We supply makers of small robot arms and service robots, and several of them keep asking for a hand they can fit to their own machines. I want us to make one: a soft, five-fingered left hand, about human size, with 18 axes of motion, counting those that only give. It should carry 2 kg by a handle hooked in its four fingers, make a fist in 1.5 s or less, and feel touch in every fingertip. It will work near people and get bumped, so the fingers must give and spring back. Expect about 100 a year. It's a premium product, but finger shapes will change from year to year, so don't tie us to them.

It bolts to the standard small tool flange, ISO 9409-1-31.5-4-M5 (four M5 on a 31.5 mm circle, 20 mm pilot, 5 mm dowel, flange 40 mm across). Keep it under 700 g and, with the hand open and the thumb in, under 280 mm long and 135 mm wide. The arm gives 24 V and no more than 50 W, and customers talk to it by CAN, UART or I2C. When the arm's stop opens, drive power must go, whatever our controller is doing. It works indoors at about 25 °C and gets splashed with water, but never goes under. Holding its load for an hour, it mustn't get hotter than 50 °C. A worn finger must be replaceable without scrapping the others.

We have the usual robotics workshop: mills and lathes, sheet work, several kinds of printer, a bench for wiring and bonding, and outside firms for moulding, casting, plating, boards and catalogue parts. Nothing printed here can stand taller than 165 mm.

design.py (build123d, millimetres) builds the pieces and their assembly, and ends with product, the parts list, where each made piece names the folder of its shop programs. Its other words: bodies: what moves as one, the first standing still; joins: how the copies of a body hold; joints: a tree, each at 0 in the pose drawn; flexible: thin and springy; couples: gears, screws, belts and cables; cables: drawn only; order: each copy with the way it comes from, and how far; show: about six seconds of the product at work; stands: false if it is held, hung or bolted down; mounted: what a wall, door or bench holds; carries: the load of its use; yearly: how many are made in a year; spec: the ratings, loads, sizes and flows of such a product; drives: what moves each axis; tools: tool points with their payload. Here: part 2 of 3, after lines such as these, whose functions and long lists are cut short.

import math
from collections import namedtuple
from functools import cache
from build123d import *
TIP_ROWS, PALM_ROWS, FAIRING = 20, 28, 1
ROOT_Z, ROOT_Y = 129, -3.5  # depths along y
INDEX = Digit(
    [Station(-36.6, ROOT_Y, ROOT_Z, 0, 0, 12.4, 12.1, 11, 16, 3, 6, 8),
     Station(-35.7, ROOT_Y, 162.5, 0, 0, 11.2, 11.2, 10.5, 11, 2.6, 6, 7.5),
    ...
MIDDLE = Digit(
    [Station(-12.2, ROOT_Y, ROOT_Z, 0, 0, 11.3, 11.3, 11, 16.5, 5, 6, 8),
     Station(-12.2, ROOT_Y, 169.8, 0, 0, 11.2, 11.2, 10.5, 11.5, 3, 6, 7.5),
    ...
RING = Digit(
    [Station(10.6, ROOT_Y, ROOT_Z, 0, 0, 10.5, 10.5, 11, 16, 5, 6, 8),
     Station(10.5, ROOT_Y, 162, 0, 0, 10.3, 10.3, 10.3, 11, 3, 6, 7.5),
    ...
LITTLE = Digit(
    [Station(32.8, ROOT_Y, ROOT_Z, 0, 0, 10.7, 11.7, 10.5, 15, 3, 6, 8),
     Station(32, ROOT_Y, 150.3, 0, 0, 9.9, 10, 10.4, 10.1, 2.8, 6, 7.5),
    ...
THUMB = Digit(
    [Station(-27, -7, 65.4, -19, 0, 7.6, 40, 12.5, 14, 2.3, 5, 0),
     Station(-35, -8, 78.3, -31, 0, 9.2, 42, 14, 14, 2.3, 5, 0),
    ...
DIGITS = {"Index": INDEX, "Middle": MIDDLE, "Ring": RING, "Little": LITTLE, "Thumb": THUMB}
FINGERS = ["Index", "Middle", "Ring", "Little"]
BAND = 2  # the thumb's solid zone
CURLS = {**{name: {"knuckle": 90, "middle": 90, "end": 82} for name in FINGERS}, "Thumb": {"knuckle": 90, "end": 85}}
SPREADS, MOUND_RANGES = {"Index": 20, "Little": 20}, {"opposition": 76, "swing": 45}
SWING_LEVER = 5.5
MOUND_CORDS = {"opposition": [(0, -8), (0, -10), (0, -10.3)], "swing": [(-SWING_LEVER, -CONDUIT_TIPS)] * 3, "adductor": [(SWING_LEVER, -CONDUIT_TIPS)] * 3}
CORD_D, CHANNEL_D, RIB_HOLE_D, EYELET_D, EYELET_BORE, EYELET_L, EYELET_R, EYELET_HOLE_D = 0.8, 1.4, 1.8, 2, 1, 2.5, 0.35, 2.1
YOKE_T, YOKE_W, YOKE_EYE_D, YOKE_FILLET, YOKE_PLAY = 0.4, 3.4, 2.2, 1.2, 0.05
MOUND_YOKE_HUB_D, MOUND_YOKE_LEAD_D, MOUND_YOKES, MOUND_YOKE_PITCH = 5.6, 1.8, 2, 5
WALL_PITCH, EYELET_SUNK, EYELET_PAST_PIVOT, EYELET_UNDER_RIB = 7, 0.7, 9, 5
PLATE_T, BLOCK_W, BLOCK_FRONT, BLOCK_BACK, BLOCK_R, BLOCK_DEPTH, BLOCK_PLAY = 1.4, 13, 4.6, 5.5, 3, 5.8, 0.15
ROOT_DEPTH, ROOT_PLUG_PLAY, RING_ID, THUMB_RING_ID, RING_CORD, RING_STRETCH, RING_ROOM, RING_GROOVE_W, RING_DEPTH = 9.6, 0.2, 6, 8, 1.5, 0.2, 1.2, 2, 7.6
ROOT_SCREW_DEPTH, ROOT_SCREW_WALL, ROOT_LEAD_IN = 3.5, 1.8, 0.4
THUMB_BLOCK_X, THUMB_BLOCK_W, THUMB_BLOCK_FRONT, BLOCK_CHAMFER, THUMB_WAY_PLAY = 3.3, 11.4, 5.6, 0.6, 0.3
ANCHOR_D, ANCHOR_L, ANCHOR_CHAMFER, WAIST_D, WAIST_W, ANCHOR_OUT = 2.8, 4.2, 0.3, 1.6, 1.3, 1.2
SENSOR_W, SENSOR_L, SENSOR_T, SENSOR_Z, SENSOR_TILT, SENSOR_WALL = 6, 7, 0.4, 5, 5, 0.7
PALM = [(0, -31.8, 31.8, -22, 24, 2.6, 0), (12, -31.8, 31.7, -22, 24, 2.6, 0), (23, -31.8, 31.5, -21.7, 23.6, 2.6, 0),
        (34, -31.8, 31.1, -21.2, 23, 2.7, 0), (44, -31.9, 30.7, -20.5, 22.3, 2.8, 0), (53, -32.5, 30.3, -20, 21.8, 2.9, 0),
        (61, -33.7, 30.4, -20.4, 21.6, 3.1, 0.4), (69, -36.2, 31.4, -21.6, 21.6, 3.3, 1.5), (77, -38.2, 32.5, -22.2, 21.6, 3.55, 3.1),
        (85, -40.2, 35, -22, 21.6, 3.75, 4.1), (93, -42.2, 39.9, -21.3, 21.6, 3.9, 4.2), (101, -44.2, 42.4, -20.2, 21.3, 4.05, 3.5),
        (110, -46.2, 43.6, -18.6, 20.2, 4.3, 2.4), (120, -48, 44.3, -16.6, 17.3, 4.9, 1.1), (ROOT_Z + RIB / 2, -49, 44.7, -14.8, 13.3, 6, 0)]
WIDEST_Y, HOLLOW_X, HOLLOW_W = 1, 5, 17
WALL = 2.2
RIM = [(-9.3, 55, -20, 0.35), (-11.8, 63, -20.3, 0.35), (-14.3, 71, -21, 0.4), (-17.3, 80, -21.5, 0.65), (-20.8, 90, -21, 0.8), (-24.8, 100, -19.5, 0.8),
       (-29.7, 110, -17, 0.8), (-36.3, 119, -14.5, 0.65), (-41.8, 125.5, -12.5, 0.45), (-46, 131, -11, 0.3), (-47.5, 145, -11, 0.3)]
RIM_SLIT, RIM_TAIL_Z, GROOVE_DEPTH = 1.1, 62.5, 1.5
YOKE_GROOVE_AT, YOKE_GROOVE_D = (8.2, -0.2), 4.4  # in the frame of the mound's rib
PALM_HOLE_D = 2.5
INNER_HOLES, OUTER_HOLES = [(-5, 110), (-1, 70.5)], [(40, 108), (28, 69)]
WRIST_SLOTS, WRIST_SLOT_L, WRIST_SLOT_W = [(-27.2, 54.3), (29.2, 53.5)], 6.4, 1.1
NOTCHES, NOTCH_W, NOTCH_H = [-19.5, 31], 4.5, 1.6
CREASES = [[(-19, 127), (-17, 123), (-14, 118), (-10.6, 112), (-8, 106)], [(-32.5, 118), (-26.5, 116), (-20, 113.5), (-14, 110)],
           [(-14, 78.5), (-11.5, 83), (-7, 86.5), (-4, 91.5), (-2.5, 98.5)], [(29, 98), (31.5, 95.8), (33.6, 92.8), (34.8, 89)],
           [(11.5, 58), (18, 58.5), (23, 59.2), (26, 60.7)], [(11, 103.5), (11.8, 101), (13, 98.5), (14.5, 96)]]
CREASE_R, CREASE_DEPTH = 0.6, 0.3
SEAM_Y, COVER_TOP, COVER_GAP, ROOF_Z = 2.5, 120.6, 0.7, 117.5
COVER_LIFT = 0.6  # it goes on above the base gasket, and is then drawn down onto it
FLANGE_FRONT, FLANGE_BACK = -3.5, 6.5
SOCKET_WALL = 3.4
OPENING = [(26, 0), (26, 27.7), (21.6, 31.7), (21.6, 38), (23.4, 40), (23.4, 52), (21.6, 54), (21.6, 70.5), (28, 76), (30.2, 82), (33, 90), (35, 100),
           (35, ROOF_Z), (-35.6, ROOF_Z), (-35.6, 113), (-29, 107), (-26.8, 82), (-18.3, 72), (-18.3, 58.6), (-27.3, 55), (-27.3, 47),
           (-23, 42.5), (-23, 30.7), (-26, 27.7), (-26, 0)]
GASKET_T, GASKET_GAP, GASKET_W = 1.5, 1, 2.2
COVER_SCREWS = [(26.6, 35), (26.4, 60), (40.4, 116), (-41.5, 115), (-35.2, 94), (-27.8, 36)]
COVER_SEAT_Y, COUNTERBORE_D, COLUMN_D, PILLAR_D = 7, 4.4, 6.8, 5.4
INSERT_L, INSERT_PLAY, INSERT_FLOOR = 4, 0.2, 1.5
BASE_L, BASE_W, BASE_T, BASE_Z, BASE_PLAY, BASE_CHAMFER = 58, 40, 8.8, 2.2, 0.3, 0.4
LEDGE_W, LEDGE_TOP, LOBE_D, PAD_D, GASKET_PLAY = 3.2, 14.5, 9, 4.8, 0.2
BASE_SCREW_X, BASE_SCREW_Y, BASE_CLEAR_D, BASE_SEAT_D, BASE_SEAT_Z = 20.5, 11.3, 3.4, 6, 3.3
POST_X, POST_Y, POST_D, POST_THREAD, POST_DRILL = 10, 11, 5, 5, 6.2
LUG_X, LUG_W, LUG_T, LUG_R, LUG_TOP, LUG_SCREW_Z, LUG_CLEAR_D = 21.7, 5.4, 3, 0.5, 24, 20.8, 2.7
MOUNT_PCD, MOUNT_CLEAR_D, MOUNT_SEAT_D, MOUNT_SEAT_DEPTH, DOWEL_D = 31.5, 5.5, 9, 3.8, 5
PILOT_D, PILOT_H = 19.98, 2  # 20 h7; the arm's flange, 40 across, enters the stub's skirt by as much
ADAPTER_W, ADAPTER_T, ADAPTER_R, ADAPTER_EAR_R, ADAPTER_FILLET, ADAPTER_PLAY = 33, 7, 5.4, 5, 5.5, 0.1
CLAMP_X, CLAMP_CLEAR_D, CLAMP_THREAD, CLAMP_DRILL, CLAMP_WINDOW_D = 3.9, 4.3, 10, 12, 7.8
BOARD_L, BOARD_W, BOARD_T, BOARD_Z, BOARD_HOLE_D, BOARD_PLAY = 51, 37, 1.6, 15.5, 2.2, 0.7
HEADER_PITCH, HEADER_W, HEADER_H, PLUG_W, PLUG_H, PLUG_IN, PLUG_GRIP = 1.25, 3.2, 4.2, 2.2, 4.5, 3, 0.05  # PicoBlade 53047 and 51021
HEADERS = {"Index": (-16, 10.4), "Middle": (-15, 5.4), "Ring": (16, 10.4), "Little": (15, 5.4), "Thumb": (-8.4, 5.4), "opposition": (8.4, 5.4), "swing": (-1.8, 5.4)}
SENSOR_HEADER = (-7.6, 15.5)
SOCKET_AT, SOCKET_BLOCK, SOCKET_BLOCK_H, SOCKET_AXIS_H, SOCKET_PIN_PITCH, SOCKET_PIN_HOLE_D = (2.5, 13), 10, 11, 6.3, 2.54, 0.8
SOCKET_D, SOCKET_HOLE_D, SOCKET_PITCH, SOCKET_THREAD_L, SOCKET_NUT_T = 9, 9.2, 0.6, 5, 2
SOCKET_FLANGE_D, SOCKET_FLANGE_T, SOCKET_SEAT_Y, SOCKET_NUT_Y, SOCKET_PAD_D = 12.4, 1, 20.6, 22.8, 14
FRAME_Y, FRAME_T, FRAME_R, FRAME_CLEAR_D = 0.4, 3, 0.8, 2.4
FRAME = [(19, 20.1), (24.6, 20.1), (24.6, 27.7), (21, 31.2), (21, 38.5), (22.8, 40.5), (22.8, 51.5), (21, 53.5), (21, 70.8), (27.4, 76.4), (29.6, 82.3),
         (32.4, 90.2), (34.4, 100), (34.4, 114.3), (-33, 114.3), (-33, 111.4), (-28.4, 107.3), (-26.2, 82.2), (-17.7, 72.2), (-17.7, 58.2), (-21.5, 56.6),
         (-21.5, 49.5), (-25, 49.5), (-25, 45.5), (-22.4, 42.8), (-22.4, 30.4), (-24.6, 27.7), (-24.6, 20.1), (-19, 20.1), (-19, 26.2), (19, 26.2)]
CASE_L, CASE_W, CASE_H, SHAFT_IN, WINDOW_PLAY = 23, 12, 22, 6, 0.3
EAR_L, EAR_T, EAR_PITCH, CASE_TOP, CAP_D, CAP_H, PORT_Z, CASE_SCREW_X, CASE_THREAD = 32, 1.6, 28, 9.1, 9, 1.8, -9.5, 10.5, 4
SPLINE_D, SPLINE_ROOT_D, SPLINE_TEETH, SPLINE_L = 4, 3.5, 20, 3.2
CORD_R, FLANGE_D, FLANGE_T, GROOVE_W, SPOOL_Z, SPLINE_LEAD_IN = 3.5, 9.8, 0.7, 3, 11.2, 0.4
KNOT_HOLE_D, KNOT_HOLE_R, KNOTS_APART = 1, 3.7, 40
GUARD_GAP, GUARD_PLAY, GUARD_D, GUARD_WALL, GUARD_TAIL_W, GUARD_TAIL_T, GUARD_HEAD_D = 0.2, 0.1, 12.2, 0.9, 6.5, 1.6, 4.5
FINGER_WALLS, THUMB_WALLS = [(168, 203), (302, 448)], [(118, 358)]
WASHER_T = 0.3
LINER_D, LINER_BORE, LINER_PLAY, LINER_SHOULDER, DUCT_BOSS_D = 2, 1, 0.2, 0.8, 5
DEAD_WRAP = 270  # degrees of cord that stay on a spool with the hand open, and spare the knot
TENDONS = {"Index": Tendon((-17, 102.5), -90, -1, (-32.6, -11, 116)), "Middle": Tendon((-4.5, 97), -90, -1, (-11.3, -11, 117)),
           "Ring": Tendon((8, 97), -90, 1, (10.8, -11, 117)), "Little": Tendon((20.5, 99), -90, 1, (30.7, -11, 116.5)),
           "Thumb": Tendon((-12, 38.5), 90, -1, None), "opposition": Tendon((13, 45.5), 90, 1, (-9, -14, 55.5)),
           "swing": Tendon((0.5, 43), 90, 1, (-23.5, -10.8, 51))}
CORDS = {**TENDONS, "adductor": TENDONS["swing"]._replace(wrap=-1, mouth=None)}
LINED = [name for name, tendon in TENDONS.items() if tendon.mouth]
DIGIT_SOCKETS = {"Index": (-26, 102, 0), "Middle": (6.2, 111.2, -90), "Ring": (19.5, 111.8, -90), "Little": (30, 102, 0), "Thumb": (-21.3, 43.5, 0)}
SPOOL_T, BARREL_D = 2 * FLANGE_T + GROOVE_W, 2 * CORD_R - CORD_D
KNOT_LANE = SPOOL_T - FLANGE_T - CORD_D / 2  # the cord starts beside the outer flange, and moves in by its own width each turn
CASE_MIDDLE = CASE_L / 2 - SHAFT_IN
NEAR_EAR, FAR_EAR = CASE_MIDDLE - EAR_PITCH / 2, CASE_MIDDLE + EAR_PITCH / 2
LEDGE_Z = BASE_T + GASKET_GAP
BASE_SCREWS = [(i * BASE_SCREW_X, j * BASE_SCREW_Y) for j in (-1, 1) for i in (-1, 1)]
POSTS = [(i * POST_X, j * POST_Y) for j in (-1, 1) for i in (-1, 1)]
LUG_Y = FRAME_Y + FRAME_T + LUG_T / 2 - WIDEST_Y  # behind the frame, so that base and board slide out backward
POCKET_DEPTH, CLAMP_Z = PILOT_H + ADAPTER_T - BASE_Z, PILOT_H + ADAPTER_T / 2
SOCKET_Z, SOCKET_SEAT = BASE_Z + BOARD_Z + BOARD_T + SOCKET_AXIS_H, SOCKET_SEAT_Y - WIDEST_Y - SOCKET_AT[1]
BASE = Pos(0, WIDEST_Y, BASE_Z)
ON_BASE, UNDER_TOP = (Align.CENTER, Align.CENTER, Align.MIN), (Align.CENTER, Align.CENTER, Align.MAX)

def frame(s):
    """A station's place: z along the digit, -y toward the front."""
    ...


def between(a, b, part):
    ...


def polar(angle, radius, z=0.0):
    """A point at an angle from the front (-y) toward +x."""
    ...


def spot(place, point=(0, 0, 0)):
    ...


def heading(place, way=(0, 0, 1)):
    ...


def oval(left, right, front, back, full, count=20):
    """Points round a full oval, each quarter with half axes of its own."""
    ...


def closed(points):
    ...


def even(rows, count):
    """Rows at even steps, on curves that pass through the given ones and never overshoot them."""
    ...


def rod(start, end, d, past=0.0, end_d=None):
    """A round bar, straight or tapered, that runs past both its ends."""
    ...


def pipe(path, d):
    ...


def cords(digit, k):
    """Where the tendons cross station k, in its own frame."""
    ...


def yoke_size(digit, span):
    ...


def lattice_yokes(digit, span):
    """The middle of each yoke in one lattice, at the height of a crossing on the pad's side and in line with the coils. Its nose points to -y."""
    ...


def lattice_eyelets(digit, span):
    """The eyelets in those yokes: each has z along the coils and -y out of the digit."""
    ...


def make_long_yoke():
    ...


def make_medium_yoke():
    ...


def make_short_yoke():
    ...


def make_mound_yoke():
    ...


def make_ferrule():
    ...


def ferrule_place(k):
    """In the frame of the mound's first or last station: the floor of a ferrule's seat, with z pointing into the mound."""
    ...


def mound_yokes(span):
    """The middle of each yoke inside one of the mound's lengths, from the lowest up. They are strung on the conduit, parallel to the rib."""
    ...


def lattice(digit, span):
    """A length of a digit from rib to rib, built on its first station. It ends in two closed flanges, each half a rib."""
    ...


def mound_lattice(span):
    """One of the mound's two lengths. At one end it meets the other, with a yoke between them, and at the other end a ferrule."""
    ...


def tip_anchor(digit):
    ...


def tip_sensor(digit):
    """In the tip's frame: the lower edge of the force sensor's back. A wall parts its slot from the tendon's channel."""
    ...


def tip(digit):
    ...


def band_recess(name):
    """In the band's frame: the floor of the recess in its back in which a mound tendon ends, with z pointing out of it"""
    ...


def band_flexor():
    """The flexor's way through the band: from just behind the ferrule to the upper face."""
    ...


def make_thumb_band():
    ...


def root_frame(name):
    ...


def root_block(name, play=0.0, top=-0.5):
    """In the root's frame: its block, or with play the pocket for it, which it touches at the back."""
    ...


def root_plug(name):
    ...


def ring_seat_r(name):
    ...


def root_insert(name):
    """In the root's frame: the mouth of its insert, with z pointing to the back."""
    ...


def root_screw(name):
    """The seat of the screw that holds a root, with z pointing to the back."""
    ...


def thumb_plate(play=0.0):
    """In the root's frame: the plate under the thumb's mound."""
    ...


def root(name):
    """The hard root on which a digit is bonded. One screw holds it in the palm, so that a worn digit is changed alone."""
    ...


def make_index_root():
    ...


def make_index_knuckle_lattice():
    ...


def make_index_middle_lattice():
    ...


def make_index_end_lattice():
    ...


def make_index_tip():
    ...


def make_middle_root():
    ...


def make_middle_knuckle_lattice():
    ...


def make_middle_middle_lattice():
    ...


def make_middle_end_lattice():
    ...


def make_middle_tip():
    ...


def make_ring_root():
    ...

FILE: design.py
def make_ring_knuckle_lattice():
    return lattice(RING, "knuckle")


def make_ring_middle_lattice():
    return lattice(RING, "middle")


def make_ring_end_lattice():
    return lattice(RING, "end")


def make_ring_tip():
    return tip(RING)


def make_little_root():
    return root("Little")


def make_little_knuckle_lattice():
    return lattice(LITTLE, "knuckle")


def make_little_middle_lattice():
    return lattice(LITTLE, "middle")


def make_little_end_lattice():
    return lattice(LITTLE, "end")


def make_little_tip():
    return tip(LITTLE)


def make_thumb_root():
    return root("Thumb")


def make_thumb_root_lattice():
    return mound_lattice("root")


def make_thumb_mound_lattice():
    return mound_lattice("mound")


def make_thumb_knuckle_lattice():
    return lattice(THUMB, "knuckle")


def make_thumb_end_lattice():
    return lattice(THUMB, "end")


def make_thumb_tip():
    return tip(THUMB)


# ================================================================ palm and stub
def palm_section(row, inset=0.0):
    z, left, right, front, back, full, hollow = row
    depth = WIDEST_Y - front - inset
    points = oval(-left - inset, right - inset, depth, back - WIDEST_Y - inset, full, 40)
    sunk = lambda p: hollow * math.exp(-((p.X - HOLLOW_X) / HOLLOW_W) ** 2) * max(-p.Y / depth, 0)
    return closed([Vector(p.X, WIDEST_Y + p.Y + sunk(p), z) for p in points])


@cache
def palm_body(inset=0.0):
    rows = even(PALM, PALM_ROWS)
    for _ in range(FAIRING):
        rows = [rows[0], *([(p + 2 * q + r) / 4 for p, q, r in zip(a, b, c)] for a, b, c in zip(rows, rows[1:], rows[2:])), rows[-1]]
    return Solid.make_loft([palm_section(row, inset) for row in rows])


@cache
def beyond_rim(shift):
    """All that lies on the thumb's side of the slanted wall behind the rim."""
    outlines = []
    for y in (-30, 30):
        line = [Vector(x + shift - slant * (y - face), y, z) for x, z, face, slant in RIM]
        corners = [line[-1], Vector(-110, y, line[-1].Z), Vector(-110, y, line[0].Z), line[0]]
        outlines.append(Wire([Edge.make_spline(line, parameters=[row[1] for row in RIM]), *(Edge.make_line(p, q) for p, q in zip(corners, corners[1:]))]))
    return Solid.make_loft(outlines, ruled=True)


def thumb_socket(shift=0.0, floor=PLATE_T):
    with BuildPart() as socket:
        add(beyond_rim(shift))
        with Locations(root_frame("Thumb") * Pos(0, 0, -floor)):
            Box(300, 100, 100, align=UNDER_TOP, mode=Mode.SUBTRACT)
    return socket.part


def yoke_groove(wall=0.0):
    """The groove behind the mound through which its lower yokes pass as the thumb is plugged in, or that groove with its wall"""
    return frame(THUMB.stations[1]) * Pos(YOKE_GROOVE_AT) * rod((0, 0, -MOUND_YOKES * MOUND_YOKE_PITCH), (0, 0, MOUND_YOKE_PITCH), YOKE_GROOVE_D + 2 * wall, wall)


def facing_front(x, y, z):
    """A place whose z points to the front, and whose x and y are the hand's x and z."""
    return Pos(x, y, z) * Rot(90, 0, 0)


def facing_back(x, y, z):
    return Pos(x, y, z) * Rot(-90, 0, 0)


def winch(name):
    """The servo and spool that a cord is wound by."""
    return "swing" if name == "adductor" else name


def servo_place(name):
    t = TENDONS[name]
    return facing_front(t.shaft[0], FRAME_Y + FRAME_T, t.shaft[1]) * Rot(0, 0, t.way)


def owner(name):
    """The digit that a tendon runs in, and the cord that it is there."""
    return ("Thumb", name) if name in MOUND_CORDS else (name, "flexor")


def root_eyelet(name):
    """The middle of the eyelet by which a tendon enters its digit. It stands out of the root's plate into the duct; the thumb's flexor and adductor enter by the plug."""
    digit, cord = owner(name)
    return root_frame(digit) * Pos(cords(DIGITS[digit], 0)[cord]) * Pos(0, 0, -EYELET_L / 2 if name in LINED else EYELET_L / 2 - ROOT_DEPTH)


def leaving(name):
    """The angle about its servo's shaft at which a tendon leaves the spool, and the mouth of the duct or root that it runs to."""
    t = CORDS[name]
    mouth = Vector(t.mouth) if name in LINED else spot(root_eyelet(name), (0, 0, -EYELET_L / 2))
    reach = Vector(mouth.X - t.shaft[0], mouth.Z - t.shaft[1])
    return math.degrees(math.atan2(reach.Y, reach.X) + math.asin(t.wrap * CORD_R / reach.length)) - t.wrap * 90, mouth


def wound(name):
    """The degrees of a cord that lie on its spool in the open hand. The swing's pair share one turn, and never lie on each other."""
    if winch(name) != "swing":
        return DEAD_WRAP
    both, stroke = (leaving("swing")[0] - leaving("adductor")[0]) % 360 - KNOTS_APART, MOUND_RANGES["swing"] * SWING_LEVER / CORD_R
    return (both - CORDS[name].wrap * stroke) / 2


def palm_run(name):
    """The ends of a tendon's straight run in the palm: off its spool, and into its duct or root."""
    (x, z), (angle, mouth) = CORDS[name].shaft, leaving(name)
    y = FRAME_Y + FRAME_T - SPOOL_Z - KNOT_LANE + CORD_D * wound(name) / 360
    return Vector(x + CORD_R * math.cos(math.radians(angle)), y, z + CORD_R * math.sin(math.radians(angle))), mouth


def duct(name):
    """A liner's centre line, from its shoulder to the root's eyelet. It takes up the cord in line at both ends."""
    off, mouth = palm_run(name)
    way, eyelet = (mouth - off).normalized(), root_eyelet(name) * Pos(0, 0, -EYELET_L / 2)
    start, end = mouth + way * LINER_SHOULDER, spot(eyelet)
    arm = 0.38 * (end - start).length
    return Edge.make_bezier(start, start + way * arm, end - heading(eyelet) * arm, end)


def on_skin(x, z):
    """The point of the palm's front at x and z, and its normal."""
    return palm_body().find_intersection_points(Axis((x, -40, z), (0, 1, 0)))[0]


def crease(points):
    """A shallow line in the palm's skin that runs out at both ends."""
    path = []
    for k, (x, z) in enumerate(points):
        point, normal = on_skin(x, z)
        path.append(point + normal * (CREASE_R + (-CREASE_DEPTH if 0 < k < len(points) - 1 else 0.1)))
    line = Edge.make_spline(path)
    return Solid.sweep(Face(Wire.make_circle(CREASE_R, Plane(line @ 0, z_dir=line % 0))), line)


def ledge_opening(inset=0.0):
    with BuildSketch() as opening:
        SlotOverall(BASE_L - 2 * (LEDGE_W + inset), BASE_W - 2 * (LEDGE_W + inset))
        with Locations(*BASE_SCREWS):
            Circle(LOBE_D / 2 + inset, mode=Mode.SUBTRACT)
    return opening.sketch


def widened(corners, by):
    """A polygon whose sides are moved outward, with mitred corners."""
    ways = [(Vector(b) - Vector(a)).normalized() for a, b in zip(corners, corners[1:] + corners[:1])]
    normals = [Vector(w.Y, -w.X) for w in ways]
    moved = [Vector(p) + (m + n) * (by / (1 + m.dot(n))) for p, m, n in zip(corners, normals[-1:] + normals, normals)]
    return [(p.X, p.Y) for p in moved]


def seam_seal(inner, outer):
    """A strip that follows the opening, between two distances from its edge."""
    with BuildSketch() as strip:
        Polygon(*widened(OPENING, outer), align=None)
        Polygon(*widened(OPENING, inner), align=None, mode=Mode.SUBTRACT)
        with Locations((0, BASE_Z + LEDGE_Z)):
            Rectangle(100, 30, align=(Align.CENTER, Align.MAX), mode=Mode.SUBTRACT)
    return strip.sketch


@cache
def drive_room():
    """The sealed room for the drives, less the flange, pillars and columns that stand in it"""
    with BuildPart() as room:
        add(palm_body(WALL))
        with Locations((0, 0, BASE_Z + LEDGE_TOP)):
            Box(120, 80, ROOF_Z - BASE_Z - LEDGE_TOP, align=ON_BASE, mode=Mode.INTERSECT)
        with BuildSketch(Plane.XZ.offset(-FLANGE_BACK)):
            Rectangle(140, 280)
            Polygon(*OPENING, align=None, mode=Mode.SUBTRACT)
        extrude(amount=FLANGE_BACK - FLANGE_FRONT, mode=Mode.SUBTRACT)
        add([*(rod((x, -30, z), (x, FRAME_Y, z), PILLAR_D) for x, z in INNER_HOLES), *(rod((x, -30, z), (x, 30, z), PILLAR_D) for x, z in OUTER_HOLES),
             *(rod((x, SEAM_Y, z), (x, 30, z), COLUMN_D) for x, z in COVER_SCREWS)], mode=Mode.SUBTRACT)
        add([thumb_socket(SOCKET_WALL, ROOT_DEPTH), yoke_groove(WALL)], mode=Mode.SUBTRACT)
        add(root_frame("Thumb") * root_plug("Thumb") * rod((0, 0, -PLATE_T), (0, 0, ROOT_DEPTH), THUMB_BLOCK_W + 2 * SOCKET_WALL), mode=Mode.SUBTRACT)
        for name in LINED:
            add([pipe(duct(name), DUCT_BOSS_D), rod(palm_run(name)[1], duct(name) @ 0, DUCT_BOSS_D)], mode=Mode.SUBTRACT)
        add(rod((SOCKET_AT[0], SOCKET_SEAT_Y, SOCKET_Z), (SOCKET_AT[0], 30, SOCKET_Z), SOCKET_PAD_D), mode=Mode.SUBTRACT)
        with BuildSketch(Plane.XZ.offset(-FLANGE_BACK)):  # the frame passes the thumb's socket
            Polygon(*OPENING, align=None)
            with Locations((-20, 66)):
                Rectangle(14, 18, mode=Mode.INTERSECT)
        extrude(amount=FLANGE_BACK - FRAME_Y + 1)
    return room.part


@cache
def hull():
    """Palm and stub as one hollow body, from which the shell and its cover are cut."""
    with BuildPart() as body:
        add(palm_body())
        add([rod((x, -30, z), (x, 30, z), PALM_HOLE_D) for x, z in OUTER_HOLES], mode=Mode.SUBTRACT)
        with BuildSketch(Plane(BASE).offset(LEDGE_Z)):
            SlotOverall(BASE_L + 2 * BASE_PLAY, BASE_W + 2 * BASE_PLAY)
        extrude(amount=-LEDGE_Z - BASE_Z, mode=Mode.SUBTRACT)
        chamfer(body.faces().sort_by(Axis.Z)[0].inner_wires()[0].edges(), 0.5)
        with Locations(*(BASE * Pos(x, y, LEDGE_Z) for x, y in BASE_SCREWS)):
            Cylinder((4 + INSERT_PLAY) / 2, INSERT_L, align=ON_BASE, mode=Mode.SUBTRACT)
        add(thumb_socket(), mode=Mode.SUBTRACT)
        add(drive_room(), mode=Mode.SUBTRACT)
        with BuildSketch(Plane(BASE).offset(LEDGE_Z)):
            add(ledge_opening())
        extrude(amount=LEDGE_TOP - LEDGE_Z + 0.01, mode=Mode.SUBTRACT)
    return body.part


def cover_space(top):
    return Solid.make_box(140, 40, 140, Plane((-70, SEAM_Y, top - 140)))


def make_palm_shell():
    with BuildPart() as shell:  # the digits are plugged in, since the whole hand is taller than the printer
        add(hull())
        with Locations((0, 0, ROOT_Z - PLATE_T)):
            Box(140, 80, 10, align=ON_BASE, mode=Mode.SUBTRACT)
        add(cover_space(COVER_TOP + COVER_GAP), mode=Mode.SUBTRACT)
        with BuildSketch(Plane.XZ.offset(-SEAM_Y)):  # the gasket's seat
            add(seam_seal(-0.5, GASKET_W + 0.2))
        extrude(amount=GASKET_GAP, mode=Mode.SUBTRACT)
        with Locations(*(facing_front(x, SEAM_Y, z) for x, z in COVER_SCREWS), *(facing_front(x, FRAME_Y, z) for x, z in INNER_HOLES)):
            Cylinder((3 + INSERT_PLAY) / 2, INSERT_L, align=ON_BASE, mode=Mode.SUBTRACT)
        with Locations(*(facing_front(x, FRAME_Y - INSERT_L - INSERT_FLOOR, z) for x, z in INNER_HOLES)):  # blind, so that no water passes
            Cylinder(PALM_HOLE_D / 2, 30, align=ON_BASE, mode=Mode.SUBTRACT)
        with Locations(*((x, -15, 0) for x in NOTCHES)):
            Box(NOTCH_W, 20, NOTCH_H, align=ON_BASE, mode=Mode.SUBTRACT)
        for x, z in WRIST_SLOTS:
            with BuildSketch(Plane(facing_front(x, on_skin(x, z)[0].Y + GROOVE_DEPTH, z))):
                SlotOverall(WRIST_SLOT_L, WRIST_SLOT_W, rotation=90)
            extrude(amount=8, mode=Mode.SUBTRACT)
        (x0, *_), (x1, z1, *_) = RIM[1:3]
        with BuildSketch(Plane(facing_front(0, on_skin(x0, RIM_TAIL_Z)[0].Y + GROOVE_DEPTH, 0))):  # the slit's tail, below the mound
            Polygon((x0, RIM_TAIL_Z), (x1 + 0.2, z1 + 0.5), (x1 - RIM_SLIT, z1 + 0.5), (x0 - RIM_SLIT, RIM_TAIL_Z), align=None)
        extrude(amount=5, mode=Mode.SUBTRACT)
        add([crease(points) for points in CREASES], mode=Mode.SUBTRACT)
        for name in DIGITS:  # each root's pocket, the bore for its plug, and the seat for its screw
            add(root_frame(name) * root_block(name, BLOCK_PLAY, ROOT_DEPTH - PLATE_T), mode=Mode.SUBTRACT)
            with Locations(root_frame(name) * root_plug(name) * Pos(0, 0, -BLOCK_DEPTH - BLOCK_PLAY)):
                bore_r = ring_seat_r(name) + RING_ROOM
                Cylinder(bore_r, ROOT_Z - ROOF_Z - BLOCK_DEPTH, align=UNDER_TOP, mode=Mode.SUBTRACT)
                Cone(bore_r - ROOT_LEAD_IN, bore_r + ROOT_LEAD_IN, 2 * ROOT_LEAD_IN, align=UNDER_TOP, mode=Mode.SUBTRACT)
                Cylinder(bore_r + ROOT_LEAD_IN, 2 * BLOCK_CHAMFER, align=ON_BASE, mode=Mode.SUBTRACT)
            with BuildSketch(Plane(root_screw(name))):
                Circle(COUNTERBORE_D / 2)
                Rectangle(COUNTERBORE_D, ROOT_SCREW_DEPTH, align=(Align.CENTER, Align.MAX))
            extrude(amount=20, mode=Mode.SUBTRACT)
            with Locations(root_screw(name)):
                Cylinder(FRAME_CLEAR_D / 2, ROOT_SCREW_WALL + 1, align=UNDER_TOP, mode=Mode.SUBTRACT)
        plate = thumb_plate(THUMB_WAY_PLAY).faces().sort_by(Axis.Z)[0]  # the way by which the thumb's root is lifted out
        add([root_frame("Thumb") * Solid.extrude(plate, (0, 0, ROOT_DEPTH + THUMB_WAY_PLAY)), yoke_groove()], mode=Mode.SUBTRACT)
        for name in LINED:  # the ducts for the liners
            line, d = duct(name), LINER_D + LINER_PLAY
            add([rod(palm_run(name)[1], line @ 0, CHANNEL_D, 0.3), pipe(line, d), rod(line @ 1, line @ 1 + (line % 1) * EYELET_L, d)], mode=Mode.SUBTRACT)
    return shell.part


def make_back_cover():
    with BuildPart() as cover:
        add(hull())
        add(cover_space(COVER_TOP), mode=Mode.INTERSECT)
        add(thumb_socket(0, PLATE_T + COVER_GAP), mode=Mode.SUBTRACT)
        with Locations(*(facing_back(x, COVER_SEAT_Y, z) for x, z in COVER_SCREWS)):
            Cylinder(COUNTERBORE_D / 2, 20, align=ON_BASE, mode=Mode.SUBTRACT)
            Cylinder(FRAME_CLEAR_D / 2, COVER_SEAT_Y, align=UNDER_TOP, mode=Mode.SUBTRACT)
        for d, y in ((SOCKET_HOLE_D, SOCKET_SEAT_Y - 1), (SOCKET_PAD_D, SOCKET_NUT_Y)):  # the host socket's hole, and the seat of its nut
            with BuildSketch(Plane(facing_back(SOCKET_AT[0], y, SOCKET_Z - COVER_LIFT / 2))):
                SlotCenterToCenter(COVER_LIFT, d, rotation=90)
            extrude(amount=10, mode=Mode.SUBTRACT)
        with BuildSketch(Plane(facing_back(0, BASE_W / 2, CLAMP_Z))):  # the window for the screws that hold the hand on its adapter
            SlotCenterToCenter(2 * CLAMP_X, CLAMP_WINDOW_D)
        extrude(amount=10, mode=Mode.SUBTRACT)
    return cover.part


def make_cover_gasket():
    with BuildPart() as gasket:  # closed-cell silicone sponge, squeezed by a third
        with BuildSketch():
            add(seam_seal(0.05, GASKET_W))
        extrude(amount=GASKET_T)
    return gasket.part


def make_base_gasket():
    with BuildPart() as gasket:  # closed-cell silicone sponge, squeezed by a third
        with BuildSketch():
            SlotOverall(BASE_L - 2 * BASE_CHAMFER, BASE_W - 2 * BASE_CHAMFER)
            add(ledge_opening(), mode=Mode.SUBTRACT)
            with Locations(*BASE_SCREWS):
                Circle((PAD_D + GASKET_PLAY) / 2, mode=Mode.SUBTRACT)
        extrude(amount=GASKET_T)
    return gasket.part


# ================================================================ base, frame and drives
def drill_point(d):
    return d / 2 / math.tan(math.radians(59))


def blind_hole(d, depth, thread_d=0, thread_l=0):
    """A drilled hole down from z = 0, with its point and its thread."""
    with BuildPart() as hole:
        with BuildSketch(Plane.XZ):
            mouth = [(thread_d / 2, 0), (thread_d / 2, -thread_l), (d / 2, -thread_l)] if thread_d else [(d / 2, 0)]
            Polygon((0, -depth - drill_point(d)), (d / 2, -depth), *mouth[::-1], (0, 0), align=None)
        revolve(axis=Axis.Z)
    return hole.part


def mount_holes():
    return [(MOUNT_PCD / 2 * math.cos(math.radians(a)), MOUNT_PCD / 2 * math.sin(math.radians(a))) for a in (45, 135, 225, 315)]


def adapter_outline(play=0.0):
    """The adapter's square with the ear for its dowel; with play, its pocket, which it touches at the back."""
    with BuildSketch() as outline:
        with Locations((0, -play)):
            RectangleRounded(ADAPTER_W + 2 * play, ADAPTER_W + 2 * play, ADAPTER_R + play)
            with Locations((MOUNT_PCD / 2, 0)):
                Circle(ADAPTER_EAR_R + play)
        fillet([v for v in outline.vertices() if abs(v.X - ADAPTER_W / 2 - play) < 0.01 and abs(v.Y) < ADAPTER_W / 4], ADAPTER_FILLET - play)
    return outline.sketch

def make_flange_adapter():
    with BuildPart() as adapter:
        with BuildSketch(Plane.XY.offset(PILOT_H)):
            add(adapter_outline())
        extrude(amount=ADAPTER_T)
        chamfer(adapter.edges().group_by(Axis.Z)[-1], BASE_CHAMFER)
        Cylinder(PILOT_D / 2, PILOT_H, align=ON_BASE)
        chamfer(adapter.edges().group_by(Axis.Z)[0], BASE_CHAMFER)
        with Locations(*((x, y, PILOT_H + ADAPTER_T) for x, y in mount_holes())):
            CounterBoreHole(MOUNT_CLEAR_D / 2, MOUNT_SEAT_D / 2, MOUNT_SEAT_DEPTH)
        with Locations((MOUNT_PCD / 2, 0)):
            Hole(DOWEL_D / 2)
        with Locations(*(facing_back(x, ADAPTER_W / 2, CLAMP_Z) for x in (-CLAMP_X, CLAMP_X))):
            add(blind_hole(3.3, CLAMP_DRILL, 4, CLAMP_THREAD), mode=Mode.SUBTRACT)
    return adapter.part


def make_base_plate():
    with BuildPart() as base:
        with BuildSketch():
            SlotOverall(BASE_L, BASE_W)
        extrude(amount=BASE_T)
        chamfer(base.edges().filter_by(Plane.XY), BASE_CHAMFER)
        with BuildSketch(Plane.XY.offset(BASE_T)):  # the land that locates the gasket, and the pads that the screws draw onto the inserts
            add(ledge_opening(GASKET_PLAY))
            with Locations(*BASE_SCREWS):
                Circle(PAD_D / 2)
        extrude(amount=GASKET_GAP)
        with Locations(*((x, y, LEDGE_Z) for x, y in POSTS)):
            Cylinder(POST_D / 2, BOARD_Z - LEDGE_Z, align=ON_BASE)
        with BuildSketch(Plane.XY.offset(LEDGE_Z)):
            with Locations((-LUG_X, LUG_Y), (LUG_X, LUG_Y)):
                RectangleRounded(LUG_W, LUG_T, LUG_R)
        extrude(amount=LUG_TOP - LEDGE_Z)
        with Locations(*(facing_front(x, LUG_Y, LUG_SCREW_Z) for x in (-LUG_X, LUG_X))):
            Cylinder(LUG_CLEAR_D / 2, LUG_T, mode=Mode.SUBTRACT)
        with Locations(*((x, y, BOARD_Z) for x, y in POSTS)):
            add(blind_hole(1.6, POST_DRILL, 2, POST_THREAD), mode=Mode.SUBTRACT)
        with BuildSketch():
            add(adapter_outline(ADAPTER_PLAY))
        extrude(amount=POCKET_DEPTH, mode=Mode.SUBTRACT)
        chamfer(base.faces().sort_by(Axis.Z)[0].inner_wires()[0].edges(), BASE_CHAMFER)
        with Locations(*(facing_back(x, BASE_W / 2, CLAMP_Z - BASE_Z) for x in (-CLAMP_X, CLAMP_X))):
            Cylinder(CLAMP_CLEAR_D / 2, BASE_W / 4, align=UNDER_TOP, mode=Mode.SUBTRACT)
        with Locations(*(Pos(x, y) * Rot(180, 0, 0) for x, y in BASE_SCREWS)):
            CounterBoreHole(BASE_CLEAR_D / 2, BASE_SEAT_D / 2, BASE_SEAT_Z, LEDGE_Z)
    return base.part


def ear_holes():
    return [(p.X, p.Z) for name in TENDONS for p in (spot(servo_place(name), (x, 0, 0)) for x in (NEAR_EAR, FAR_EAR))]


def frame_blank():
    """The frame's outline and its two stepped windows for the servos."""
    with BuildSketch() as blank:
        Polygon(*FRAME, align=None)
        fillet(blank.vertices(), FRAME_R)
        with Locations(*(Pos(t.shaft) * Rot(0, 0, t.way) * Pos(CASE_MIDDLE, 0) for t in TENDONS.values())):
            Rectangle(CASE_L + 2 * WINDOW_PLAY, CASE_W + 2 * WINDOW_PLAY, mode=Mode.SUBTRACT)
    return blank.sketch


def make_frame():
    with BuildPart() as plate:
        with BuildSketch():
            add(frame_blank())
        extrude(amount=FRAME_T)
        with Locations(*ear_holes()):
            Hole(2 / 2)
        with Locations(*INNER_HOLES):
            Hole(FRAME_CLEAR_D / 2)
        with Locations(*((x, BASE_Z + LUG_SCREW_Z) for x in (-LUG_X, LUG_X))):
            Hole(2.5 / 2)
    return plate.part


def spline_points():
    """The servo's output spline, 20 teeth on 4 mm."""
    return [((SPLINE_D, SPLINE_ROOT_D)[k % 2] / 2 * math.cos(math.pi * k / SPLINE_TEETH), (SPLINE_D, SPLINE_ROOT_D)[k % 2] / 2 * math.sin(math.pi * k / SPLINE_TEETH))
            for k in range(2 * SPLINE_TEETH)]


def servo_port(end):
    """The floor of the bus port in the case's near (-1) or far (1) end, with z pointing out of it."""
    return Pos(CASE_MIDDLE + end * (CASE_L / 2 - PLUG_IN), 0, PORT_Z) * Rot(0, 90 * end, 0) * Rot(0, 0, 90)


def make_servo():
    with BuildPart() as servo:
        with BuildSketch(Plane.XY.offset(CASE_TOP)):
            with Locations((CASE_MIDDLE, 0)):
                RectangleRounded(CASE_L, CASE_W, 1)
        extrude(amount=-CASE_H)
        chamfer(servo.edges().group_by(Axis.Z)[0], 0.6)
        with BuildSketch():
            with Locations((CASE_MIDDLE, 0)):
                RectangleRounded(EAR_L, CASE_W, 3)
            with Locations((NEAR_EAR, 0), (FAR_EAR, 0)):
                Circle(2.2 / 2, mode=Mode.SUBTRACT)
        extrude(amount=-EAR_T)
        with Locations((CASE_SCREW_X, 0, CASE_TOP)):
            Cylinder(2 / 2, CASE_THREAD, align=UNDER_TOP, mode=Mode.SUBTRACT)
        with Locations((0, 0, CASE_TOP)):
            Cylinder(CAP_D / 2, CAP_H, align=ON_BASE)
        with Locations((0, 0, CASE_TOP + CAP_H)):
            Cylinder(5.06 / 2, 5, align=UNDER_TOP, mode=Mode.SUBTRACT)
        with Locations(servo_port(-1), servo_port(1)):
            add(plug_shape(3, PLUG_IN), mode=Mode.SUBTRACT)
    return servo.part


def make_servo_output():
    with BuildPart() as shaft:
        Cylinder(5 / 2, 5 + SPOOL_Z - CASE_TOP - CAP_H - 0.05, align=UNDER_TOP)
        with BuildSketch():
            Polygon(*spline_points(), align=None)
        extrude(amount=SPLINE_L - 0.2)
        with Locations((0, 0, SPLINE_L - 0.2)):
            Cylinder(2 / 2, 6, align=UNDER_TOP, mode=Mode.SUBTRACT)
    return shaft.part


def knot_holes():
    return [polar(90 - angle, KNOT_HOLE_R, SPOOL_T) for angle in (0, KNOTS_APART)]


def make_spool():
    with BuildPart() as spool:  # the cord's end goes through the outer flange, and is knotted there; the second hole is for a pair
        Cylinder(FLANGE_D / 2, SPOOL_T, align=ON_BASE)
        with BuildSketch(Plane.XZ):
            with Locations((BARREL_D / 2, SPOOL_T / 2)):
                Rectangle(FLANGE_D, GROOVE_W, align=(Align.MIN, Align.CENTER))
        revolve(axis=Axis.Z, mode=Mode.SUBTRACT)
        with BuildSketch():
            Polygon(*spline_points(), align=None)
        extrude(amount=SPOOL_T, mode=Mode.SUBTRACT)
        Cone(SPLINE_ROOT_D / 2 + SPLINE_LEAD_IN, SPLINE_ROOT_D / 2 - SPLINE_LEAD_IN, 2 * SPLINE_LEAD_IN, align=ON_BASE, mode=Mode.SUBTRACT)
        with Locations(*knot_holes()):
            Cylinder(KNOT_HOLE_D / 2, SPOOL_T / 2, align=UNDER_TOP, mode=Mode.SUBTRACT)
    return spool.part


def guard(walls):
    floor, inner = CASE_TOP + CAP_H - 0.1, FLANGE_D / 2 + GUARD_GAP
    with BuildPart() as part:  # it keeps a slack cord in the spool's groove; its screw is sunk, since cords pass over it
        with BuildSketch(Plane.XY.offset(CASE_TOP)):
            with Locations((CASE_SCREW_X / 2, 0)):
                SlotCenterToCenter(CASE_SCREW_X, GUARD_TAIL_W)
        extrude(amount=GUARD_TAIL_T)
        with Locations((CASE_SCREW_X, 0, CASE_TOP + GUARD_TAIL_T)):
            CounterSinkHole(2.2 / 2, GUARD_HEAD_D / 2, counter_sink_angle=90)
        with Locations((0, 0, CASE_TOP)):
            Cylinder(GUARD_D / 2, floor - CASE_TOP, align=ON_BASE)
            Cylinder(CAP_D / 2 + GUARD_PLAY, CAP_H, align=ON_BASE, mode=Mode.SUBTRACT)
        with BuildSketch(Plane.XY.offset(floor)):
            for start, end in walls:
                SlotArc(Edge.make_circle(inner + GUARD_WALL / 2, start_angle=start, end_angle=end), GUARD_WALL)
        extrude(amount=SPOOL_Z + SPOOL_T - floor)
    return part.part


def make_spool_guard():
    return guard(FINGER_WALLS)


def make_thumb_guard():
    return guard(THUMB_WALLS)


def make_anchor():
    with BuildPart() as anchor:  # the cord is tied round its waist
        Cylinder(ANCHOR_D / 2, ANCHOR_L)
        chamfer(anchor.edges().filter_by(GeomType.CIRCLE), ANCHOR_CHAMFER)
        with BuildSketch(Plane.XZ):
            with Locations((WAIST_D / 2, 0)):
                Rectangle(ANCHOR_D, WAIST_W, align=(Align.MIN, Align.CENTER))
        revolve(axis=Axis.Z, mode=Mode.SUBTRACT)
    return anchor.part


# ================================================================ board and bought parts
def socket_pins():
    return [(SOCKET_AT[0] + i * SOCKET_PIN_PITCH, SOCKET_AT[1] + j * SOCKET_PIN_PITCH) for j in (-1, 0, 1) for i in (-1, 0, 1)]


def board_outline():
    with BuildSketch() as outline:
        SlotOverall(BOARD_L, BOARD_W)
        with Locations(*((side * (LUG_X + 3), LUG_Y) for side in (-1, 1))):
            RectangleRounded(LUG_W + 6 + 2 * BOARD_PLAY, LUG_T + 2 * BOARD_PLAY, 1, mode=Mode.SUBTRACT)
    return outline.sketch


def make_control_board():
    with BuildPart() as board:
        with BuildSketch():
            add(board_outline())
        extrude(amount=BOARD_T)
        with Locations(*POSTS):
            Hole(BOARD_HOLE_D / 2)
        with Locations(*socket_pins()):
            Hole(SOCKET_PIN_HOLE_D / 2)
    return board.part


def make_host_socket():
    with BuildPart() as socket:  # its flange is inside the cover and its nut outside, so that it comes off with the board
        Box(SOCKET_BLOCK, SOCKET_BLOCK, SOCKET_BLOCK_H, align=ON_BASE)
        with GridLocations(SOCKET_PIN_PITCH, SOCKET_PIN_PITCH, 3, 3):
            Cylinder(0.6 / 2, BOARD_T + 0.6, align=UNDER_TOP)
        with Locations(facing_back(0, SOCKET_SEAT, SOCKET_AXIS_H)):
            Cylinder(SOCKET_FLANGE_D / 2, SOCKET_FLANGE_T, align=UNDER_TOP)
            Cylinder(SOCKET_D / 2, 2 * SOCKET_THREAD_L)
        with Locations(facing_back(0, SOCKET_SEAT + SOCKET_THREAD_L, SOCKET_AXIS_H)):
            Cylinder(7 / 2, 8, align=UNDER_TOP, mode=Mode.SUBTRACT)
            with Locations((0, -3.5, 0)):
                Box(1, 1, 5, align=UNDER_TOP, mode=Mode.SUBTRACT)
    return socket.part


def make_socket_nut():
    with BuildPart() as nut:
        with BuildSketch():
            RegularPolygon(11 / 2, 6, major_radius=False)
            Circle(SOCKET_D / 2, mode=Mode.SUBTRACT)
        extrude(amount=SOCKET_NUT_T)
    return nut.part


def plug_shape(ways, height, grip=0.0):
    """A keyed plug with its friction lock, or without the grip the room for it."""
    with BuildPart() as plug:
        Box(ways * HEADER_PITCH + 0.5 + grip, PLUG_W, height, align=ON_BASE)
        with Locations((0, PLUG_W / 2)):
            Box(1, 0.5, height, align=ON_BASE)
    return plug.part


def header(ways):
    with BuildPart() as socket:
        Box(ways * HEADER_PITCH + 1.75, HEADER_W, HEADER_H, align=ON_BASE)
        with Locations((0, 0, HEADER_H - PLUG_IN)):
            add(plug_shape(ways, PLUG_IN), mode=Mode.SUBTRACT)
    return socket.part


def make_servo_header():
    return header(3)


def make_sensor_header():
    return header(6)


def make_digit_socket():
    return header(2)


def make_digit_plug():
    return plug_shape(2, PLUG_H, PLUG_GRIP)


def make_servo_plug():
    return plug_shape(3, PLUG_H, PLUG_GRIP)


def make_sensor_plug():
    return plug_shape(6, PLUG_H, PLUG_GRIP)


def make_tip_sensor():
    with BuildPart() as sensor:
        with BuildSketch(Plane.XZ):
            RectangleRounded(SENSOR_W, SENSOR_L, 1.5, align=(Align.CENTER, Align.MIN))
        extrude(amount=SENSOR_T)
    return sensor.part


def tube(d, bore, length, align=ON_BASE):
    with BuildPart() as part:
        Cylinder(d / 2, length, align=align)
        Hole(bore / 2)
    return part.part


def liner(name):
    """A length of tube as it lies in its duct."""
    line = duct(name)
    with BuildPart() as part:
        with BuildSketch(Plane(line @ 0, z_dir=line % 0)):
            Circle(LINER_D / 2)
            Circle(LINER_BORE / 2, mode=Mode.SUBTRACT)
        sweep(path=line)
    return part.part


def make_eyelet():
    with BuildPart() as eyelet:
        Cylinder(EYELET_D / 2, EYELET_L)
        Hole(EYELET_BORE / 2)
        fillet(eyelet.edges().filter_by(GeomType.CIRCLE).sort_by(SortBy.RADIUS)[:2], EYELET_R)
    return eyelet.part


def o_ring(bore):
    with BuildPart() as ring:
        Torus((bore + RING_CORD) / 2, RING_CORD / 2)
    return ring.part


def screw(d, length, head_d, head_h, key=0.0):
    """A cap screw with a hexagon socket, or a pan head with a cross recess."""
    with BuildPart() as part:
        Cylinder(d / 2, length, align=UNDER_TOP)
        chamfer(part.edges().sort_by(Axis.Z)[0], 0.12 * d)
        Cylinder(head_d / 2, head_h, align=ON_BASE)
        fillet(part.edges().sort_by(Axis.Z)[-1], 0.08 * d if key else 0.5 * head_h)
        with BuildSketch(Plane.XY.offset(head_h)):
            if key:
                RegularPolygon(key / 2, 6, major_radius=False)
            else:
                Rectangle(d, d / 4)
                Rectangle(d / 4, d)
        extrude(amount=-0.55 * head_h, mode=Mode.SUBTRACT)
    return part.part


def countersunk_screw(d, length, head_d, key):
    with BuildPart() as part:
        Cylinder(d / 2, length, align=UNDER_TOP)
        chamfer(part.edges().sort_by(Axis.Z)[0], 0.12 * d)
        Cone(d / 2, head_d / 2, (head_d - d) / 2, align=UNDER_TOP)
        with BuildSketch():
            RegularPolygon(key / 2, 6, major_radius=False)
        extrude(amount=-0.4 * d, mode=Mode.SUBTRACT)
    return part.part


# ================================================================ places
# What each lattice bends as: the body above it, and the joint
FINGER_LINKS = {"knuckle": ("proximal", "knuckle"), "middle": ("intermediate", "middle"), "end": ("distal", "end")}
THUMB_LINKS = {"root": ("root", "swing"), "mound": ("base", "opposition"), "knuckle": ("proximal", "knuckle"), "end": ("distal", "end")}
Link = namedtuple("Link", "span first last along lattice below body joint")
Yoke = namedtuple("Yoke", "copy size place lattice body eyelets")
Eyelet = namedtuple("Eyelet", "place piece body yoke", defaults=[None])


def pivots(name):
    """How far along each lattice its equivalent pivot lies. A finger curls evenly, so that each pivot is in the middle of its range's share of the length.
    The thumb's upper lattices bend most near their middles; the two of the mound bend as one about the rib between them."""
    if name == "Thumb":
        return {"root": 1, "mound": 0, "knuckle": 0.6, "end": 0.42}
    stations, spans, curls = DIGITS[name].stations, DIGITS[name].spans, CURLS[name]
    lengths = [math.dist(stations[a][:3], stations[b][:3]) for a, b in spans.values()]
    shares = [most / sum(curls.values()) * sum(lengths) for most in curls.values()]
    return {span: (sum(shares[:k]) + shares[k] / 2 - sum(lengths[:k])) / lengths[k] for k, span in enumerate(spans)}


@cache
def links(name):
    table, chain = THUMB_LINKS if name == "Thumb" else FINGER_LINKS, []
    for span, ends in DIGITS[name].spans.items():
        body, joint = (f"{name.lower()} {word}" for word in table[span])
        chain.append(Link(span, *ends, pivots(name)[span], f"{name} {span} lattice-1", chain[-1].body if chain else "palm", body, joint))
    return chain


def pivot(name, link):
    stations = DIGITS[name].stations
    return frame(between(stations[link.first], stations[link.last], link.along))


def hinged_on(name, link):
    """The body that a link's hinge stands on. A finger that spreads has one between palm and knuckle."""
    return f"{name.lower()} root" if name in SPREADS and link.span == "knuckle" else link.below


def crossed(name):
    """The links whose eyelets a tendon runs in."""
    chain = links(owner(name)[0])
    return chain[:BAND] if name in MOUND_CORDS else chain[BAND:] if name == "Thumb" else chain


def band_eyelets():
    start, end = band_flexor()
    way = (end - start).normalized()
    return [Plane(at, z_dir=way).location for at in (start + way * EYELET_L / 2, end - way * (EYELET_SUNK + EYELET_L / 2))]


def adductor_eyelet():
    """The eyelet by which the adductor leaves the thumb's root."""
    return root_frame("Thumb") * Pos(cords(THUMB, 0)["adductor"]) * Pos(0, 0, -EYELET_L / 2)


@cache
def yokes():
    """Every yoke, with its eyelets. Those of a lattice move between its two bodies, and are listed with the nearer"""
    row = [("mound", frame(THUMB.stations[1])), *((span, place) for span in ("root", "mound") for place in mound_yokes(span))]
    lowest = row[1][1]  # it stays with the palm, and the mound's other yokes go with the rib
    found = [Yoke(f"Mound yoke-{k}", "Mound", place, f"Thumb {span} lattice-1", "palm" if place is lowest else "thumb root",
                  [place * Pos(places[1]) for places in MOUND_CORDS.values()]) for k, (span, place) in enumerate(row, 1)]
    for name, digit in DIGITS.items():
        for link in crossed(name):
            size = yoke_size(digit, link.span)
            for place, eyelet in zip(lattice_yokes(digit, link.span), lattice_eyelets(digit, link.span)):
                past, under = (pivot(name, link).inverse() * eyelet).position.Z, -(frame(digit.stations[link.last]).inverse() * eyelet).position.Z
                upper = past > EYELET_PAST_PIVOT or digit is THUMB and under < EYELET_UNDER_RIB
                body = link.body if upper else hinged_on(name, link) if past > 0 else link.below
                found.append(Yoke(f"{size} yoke-{sum(y.size == size for y in found) + 1}", size, place, link.lattice, body, [eyelet]))
    return found


def yoke_places(size):
    return [y.place * Pos(0, 0, -YOKE_T / 2) for y in yokes() if y.size == size]


@cache
def eyelets():
    """Every eyelet, with the piece that it is bonded in."""
    return [*(Eyelet(place, "Thumb band-1", "thumb base") for place in band_eyelets()), *(Eyelet(root_eyelet(name), f"{owner(name)[0]} root-1", "palm") for name in CORDS),
            Eyelet(adductor_eyelet(), "Thumb root-1", "palm"), *(Eyelet(place, y.lattice, y.body, y.copy) for y in yokes() for place in y.eyelets)]


def spool_place(name):
    """The spool, with the cord's knot at its +x."""
    t = CORDS[name]
    return servo_place(winch(name)) * Pos(0, 0, SPOOL_Z) * Rot(0, 0, leaving(name)[0] - t.way - t.wrap * wound(name))


def used_port(name):
    """A servo's lower port."""
    return servo_place(name) * servo_port(1 if TENDONS[name].way < 0 else -1)


def digit_socket(name, z=0.0):
    x, height, angle = DIGIT_SOCKETS[name]
    return Pos(x, FRAME_Y + FRAME_T + HEADER_W / 2, height) * Rot(0, angle, 0) * Pos(0, 0, z)


def on_board(at, z=0.0):
    return BASE * Pos(*at, BOARD_Z + BOARD_T + z)


def tip_frame(digit):
    return frame(digit.stations[-1])


def band_anchor(name):
    return frame(THUMB.stations[BAND]) * band_recess(name) * Pos(0, 0, ANCHOR_D / 2)


if __name__ == "__main__":
    servo, output, spool, anchor, sensor, ferrule = make_servo(), make_servo_output(), make_spool(), make_anchor(), make_tip_sensor(), make_ferrule()
    spool_guard, thumb_guard = make_spool_guard(), make_thumb_guard()
    long_yoke, medium_yoke, short_yoke, mound_yoke = make_long_yoke(), make_medium_yoke(), make_short_yoke(), make_mound_yoke()
    eyelet, ring, servo_header, plug, socket, digit_plug = make_eyelet(), o_ring(RING_ID), make_servo_header(), make_servo_plug(), make_digit_socket(), make_digit_plug()
    guard_screw, short_screw, washer = countersunk_screw(2, 5, 4.48, 1.3), screw(2, 5, 4, 1.6), tube(5, 2.2, WASHER_T)
    digit_screw, frame_screw, cover_screw = screw(2, 5, 3.8, 2, 1.5), screw(2, 6, 3.8, 2, 1.5), screw(2, 8, 3.8, 2, 1.5)
    lug_screw, base_screw, clamp_screw = screw(2.5, 6, 4.5, 2.5, 2), screw(3, 10, 5.5, 3, 2.5), screw(4, 12, 7, 4, 3)
    small_insert, large_insert = tube(3, 2, INSERT_L, UNDER_TOP), tube(4, 3, INSERT_L, UNDER_TOP)
    assembly = Compound(children=[
        make_palm_shell(),  # Palm shell-1
        make_back_cover(),  # Back cover-1
        frame(INDEX.stations[0]) * make_index_root(),  # Index root-1
        frame(INDEX.stations[0]) * make_index_knuckle_lattice(),  # Index knuckle lattice-1
        frame(INDEX.stations[1]) * make_index_middle_lattice(),  # Index middle lattice-1
        frame(INDEX.stations[3]) * make_index_end_lattice(),  # Index end lattice-1
        frame(INDEX.stations[4]) * make_index_tip(),  # Index tip-1
        frame(MIDDLE.stations[0]) * make_middle_root(),  # Middle root-1
        frame(MIDDLE.stations[0]) * make_middle_knuckle_lattice(),  # Middle knuckle lattice-1
        frame(MIDDLE.stations[1]) * make_middle_middle_lattice(),  # Middle middle lattice-1
        frame(MIDDLE.stations[3]) * make_middle_end_lattice(),  # Middle end lattice-1
        frame(MIDDLE.stations[4]) * make_middle_tip(),  # Middle tip-1
        frame(RING.stations[0]) * make_ring_root(),  # Ring root-1
        frame(RING.stations[0]) * make_ring_knuckle_lattice(),  # Ring knuckle lattice-1
        frame(RING.stations[1]) * make_ring_middle_lattice(),  # Ring middle lattice-1
        frame(RING.stations[3]) * make_ring_end_lattice(),  # Ring end lattice-1
        frame(RING.stations[4]) * make_ring_tip(),  # Ring tip-1
        frame(LITTLE.stations[0]) * make_little_root(),  # Little root-1
        frame(LITTLE.stations[0]) * make_little_knuckle_lattice(),  # Little knuckle lattice-1
        frame(LITTLE.stations[1]) * make_little_middle_lattice(),  # Little middle lattice-1
        frame(LITTLE.stations[3]) * make_little_end_lattice(),  # Little end lattice-1
        frame(LITTLE.stations[4]) * make_little_tip(),  # Little tip-1
        frame(THUMB.stations[0]) * make_thumb_root(),  # Thumb root-1
        frame(THUMB.stations[0]) * make_thumb_root_lattice(),  # Thumb root lattice-1
        frame(THUMB.stations[1]) * make_thumb_mound_lattice(),  # Thumb mound lattice-1
        frame(THUMB.stations[2]) * make_thumb_band(),  # Thumb band-1
        frame(THUMB.stations[3]) * make_thumb_knuckle_lattice(),  # Thumb knuckle lattice-1
        frame(THUMB.stations[5]) * make_thumb_end_lattice(),  # Thumb end lattice-1
        frame(THUMB.stations[6]) * make_thumb_tip(),  # Thumb tip-1
        *[tip_frame(d) * tip_anchor(d) * anchor for d in DIGITS.values()],  # Anchor
        *[band_anchor(n) * Rot(0, 90, 0) * anchor for n in MOUND_CORDS],  # Anchor
        *[tip_frame(d) * tip_sensor(d) * sensor for d in DIGITS.values()],  # Tip sensor
        *[e.place * eyelet for e in eyelets()],  # Eyelet
        *[place * long_yoke for place in yoke_places("Long")],  # Long yoke
        *[place * medium_yoke for place in yoke_places("Medium")],  # Medium yoke
        *[place * short_yoke for place in yoke_places("Short")],  # Short yoke
        *[place * mound_yoke for place in yoke_places("Mound")],  # Mound yoke
        *[frame(THUMB.stations[k]) * ferrule_place(k) * ferrule for k in (0, BAND)],  # Ferrule
        *[root_frame(n) * root_plug(n) * Pos(0, 0, -RING_DEPTH) * ring for n in FINGERS],  # Root seal
        root_frame("Thumb") * root_plug("Thumb") * Pos(0, 0, -RING_DEPTH) * o_ring(THUMB_RING_ID),  # Thumb seal-1
        *[root_screw(n) * digit_screw for n in DIGITS],  # Digit screw
        liner("Index"),  # Index liner-1
        liner("Middle"),  # Middle liner-1
        liner("Ring"),  # Ring liner-1
        liner("Little"),  # Little liner-1
        liner("opposition"),  # Opposition liner-1
        liner("swing"),  # Swing liner-1
        facing_front(0, SEAM_Y, 0) * make_cover_gasket(),  # Cover gasket-1
        BASE * Pos(0, 0, BASE_T) * make_base_gasket(),  # Base gasket-1
        BASE * make_base_plate(),  # Base plate-1
        Pos(0, WIDEST_Y) * make_flange_adapter(),  # Flange adapter-1
        on_board(SOCKET_AT) * make_host_socket(),  # Host socket-1
        facing_back(SOCKET_AT[0], SOCKET_NUT_Y, SOCKET_Z) * make_socket_nut(),  # Socket nut-1
        BASE * Pos(0, 0, BOARD_Z) * make_control_board(),  # Control board-1
        *[on_board(HEADERS[n]) * servo_header for n in TENDONS],  # Servo header
        on_board(SENSOR_HEADER) * make_sensor_header(),  # Sensor header-1
        *[on_board(HEADERS[n], HEADER_H - PLUG_IN) * plug for n in TENDONS],  # Servo plug
        *[used_port(n) * plug for n in TENDONS],  # Servo plug
        on_board(SENSOR_HEADER, HEADER_H - PLUG_IN) * make_sensor_plug(),  # Sensor plug-1
        *[digit_socket(n) * socket for n in DIGITS],  # Digit socket
        *[digit_socket(n, HEADER_H - PLUG_IN) * digit_plug for n in DIGITS],  # Digit plug
        facing_front(0, FRAME_Y + FRAME_T, 0) * make_frame(),  # Frame-1
        *[servo_place(n) * servo for n in TENDONS],  # Servo
        *[spool_place(n) * output for n in TENDONS],  # Servo output
        *[spool_place(n) * spool for n in TENDONS],  # Spool
        *[servo_place(n) * spool_guard for n in FINGERS],  # Spool guard
        *[servo_place(n) * thumb_guard for n in TENDONS if n not in FINGERS],  # Thumb guard
        *[spool_place(n) * Pos(0, 0, SPOOL_T) * washer for n in TENDONS],  # Spool washer
        *[spool_place(n) * Pos(0, 0, SPOOL_T + WASHER_T) * short_screw for n in TENDONS],  # Spool screw
        *[servo_place(n) * Pos(x, 0, -EAR_T) * Rot(180, 0, 0) * short_screw for n in TENDONS for x in (NEAR_EAR, FAR_EAR)],  # Ear screw
        *[servo_place(n) * Pos(CASE_SCREW_X, 0, CASE_TOP + GUARD_TAIL_T) * guard_screw for n in TENDONS],  # Guard screw
        *[on_board(at) * short_screw for at in POSTS],  # Board screw
        *[facing_back(x, FRAME_Y + FRAME_T, z) * frame_screw for x, z in INNER_HOLES],  # Frame screw
        *[BASE * facing_back(x, LUG_Y + LUG_T / 2, LUG_SCREW_Z) * lug_screw for x in (-LUG_X, LUG_X)],  # Lug screw
        *[facing_back(x, COVER_SEAT_Y, z) * cover_screw for x, z in COVER_SCREWS],  # Cover screw
        *[BASE * Pos(x, y, BASE_SEAT_Z) * Rot(180, 0, 0) * base_screw for x, y in BASE_SCREWS],  # Base screw
        *[facing_back(x, WIDEST_Y + BASE_W / 2, CLAMP_Z) * clamp_screw for x in (-CLAMP_X, CLAMP_X)],  # Adapter screw
        *[facing_back(x, SEAM_Y, z) * small_insert for x, z in COVER_SCREWS],  # Insert M2
        *[facing_back(x, FRAME_Y, z) * small_insert for x, z in INNER_HOLES],  # Insert M2
        *[root_frame(n) * root_insert(n) * small_insert for n in DIGITS],  # Insert M2
        *[BASE * Pos(x, y, LEDGE_Z) * Rot(180, 0, 0) * large_insert for x, y in BASE_SCREWS],  # Insert M3
    ])


# ================================================================ how it moves and goes together
FRONT, BACK, UP, DOWN = (0, -1, 0), (0, 1, 0), (0, 0, 1), (0, 0, -1)
NUMBER = {name: k for k, name in enumerate(TENDONS, 1)}
ANCHORS = {name: f"Anchor-{k}" for k, name in enumerate(CORDS, 1)}
SHELL_INSERTS = len(COVER_SCREWS) + len(INNER_HOLES)
# At rest the thumb lies against the index and the palm's rim, and is swung out before these go through their ranges
THUMB_ASIDE = {"index spread": {"thumb swing": 15}, "index knuckle": {"thumb swing": 45}, "thumb knuckle": {"thumb swing": 45, "thumb opposition": 25}}


def copies(piece, count, first=1):
    return [f"{piece}-{k}" for k in range(first, first + count)]


def eyelet_copies(**wanted):
    return [f"Eyelet-{k}" for k, e in enumerate(eyelets(), 1) if all(getattr(e, key) == value for key, value in wanted.items())]


def most(name, link):
    return CURLS[name].get(link.span) or MOUND_RANGES[THUMB_LINKS[link.span][1]]
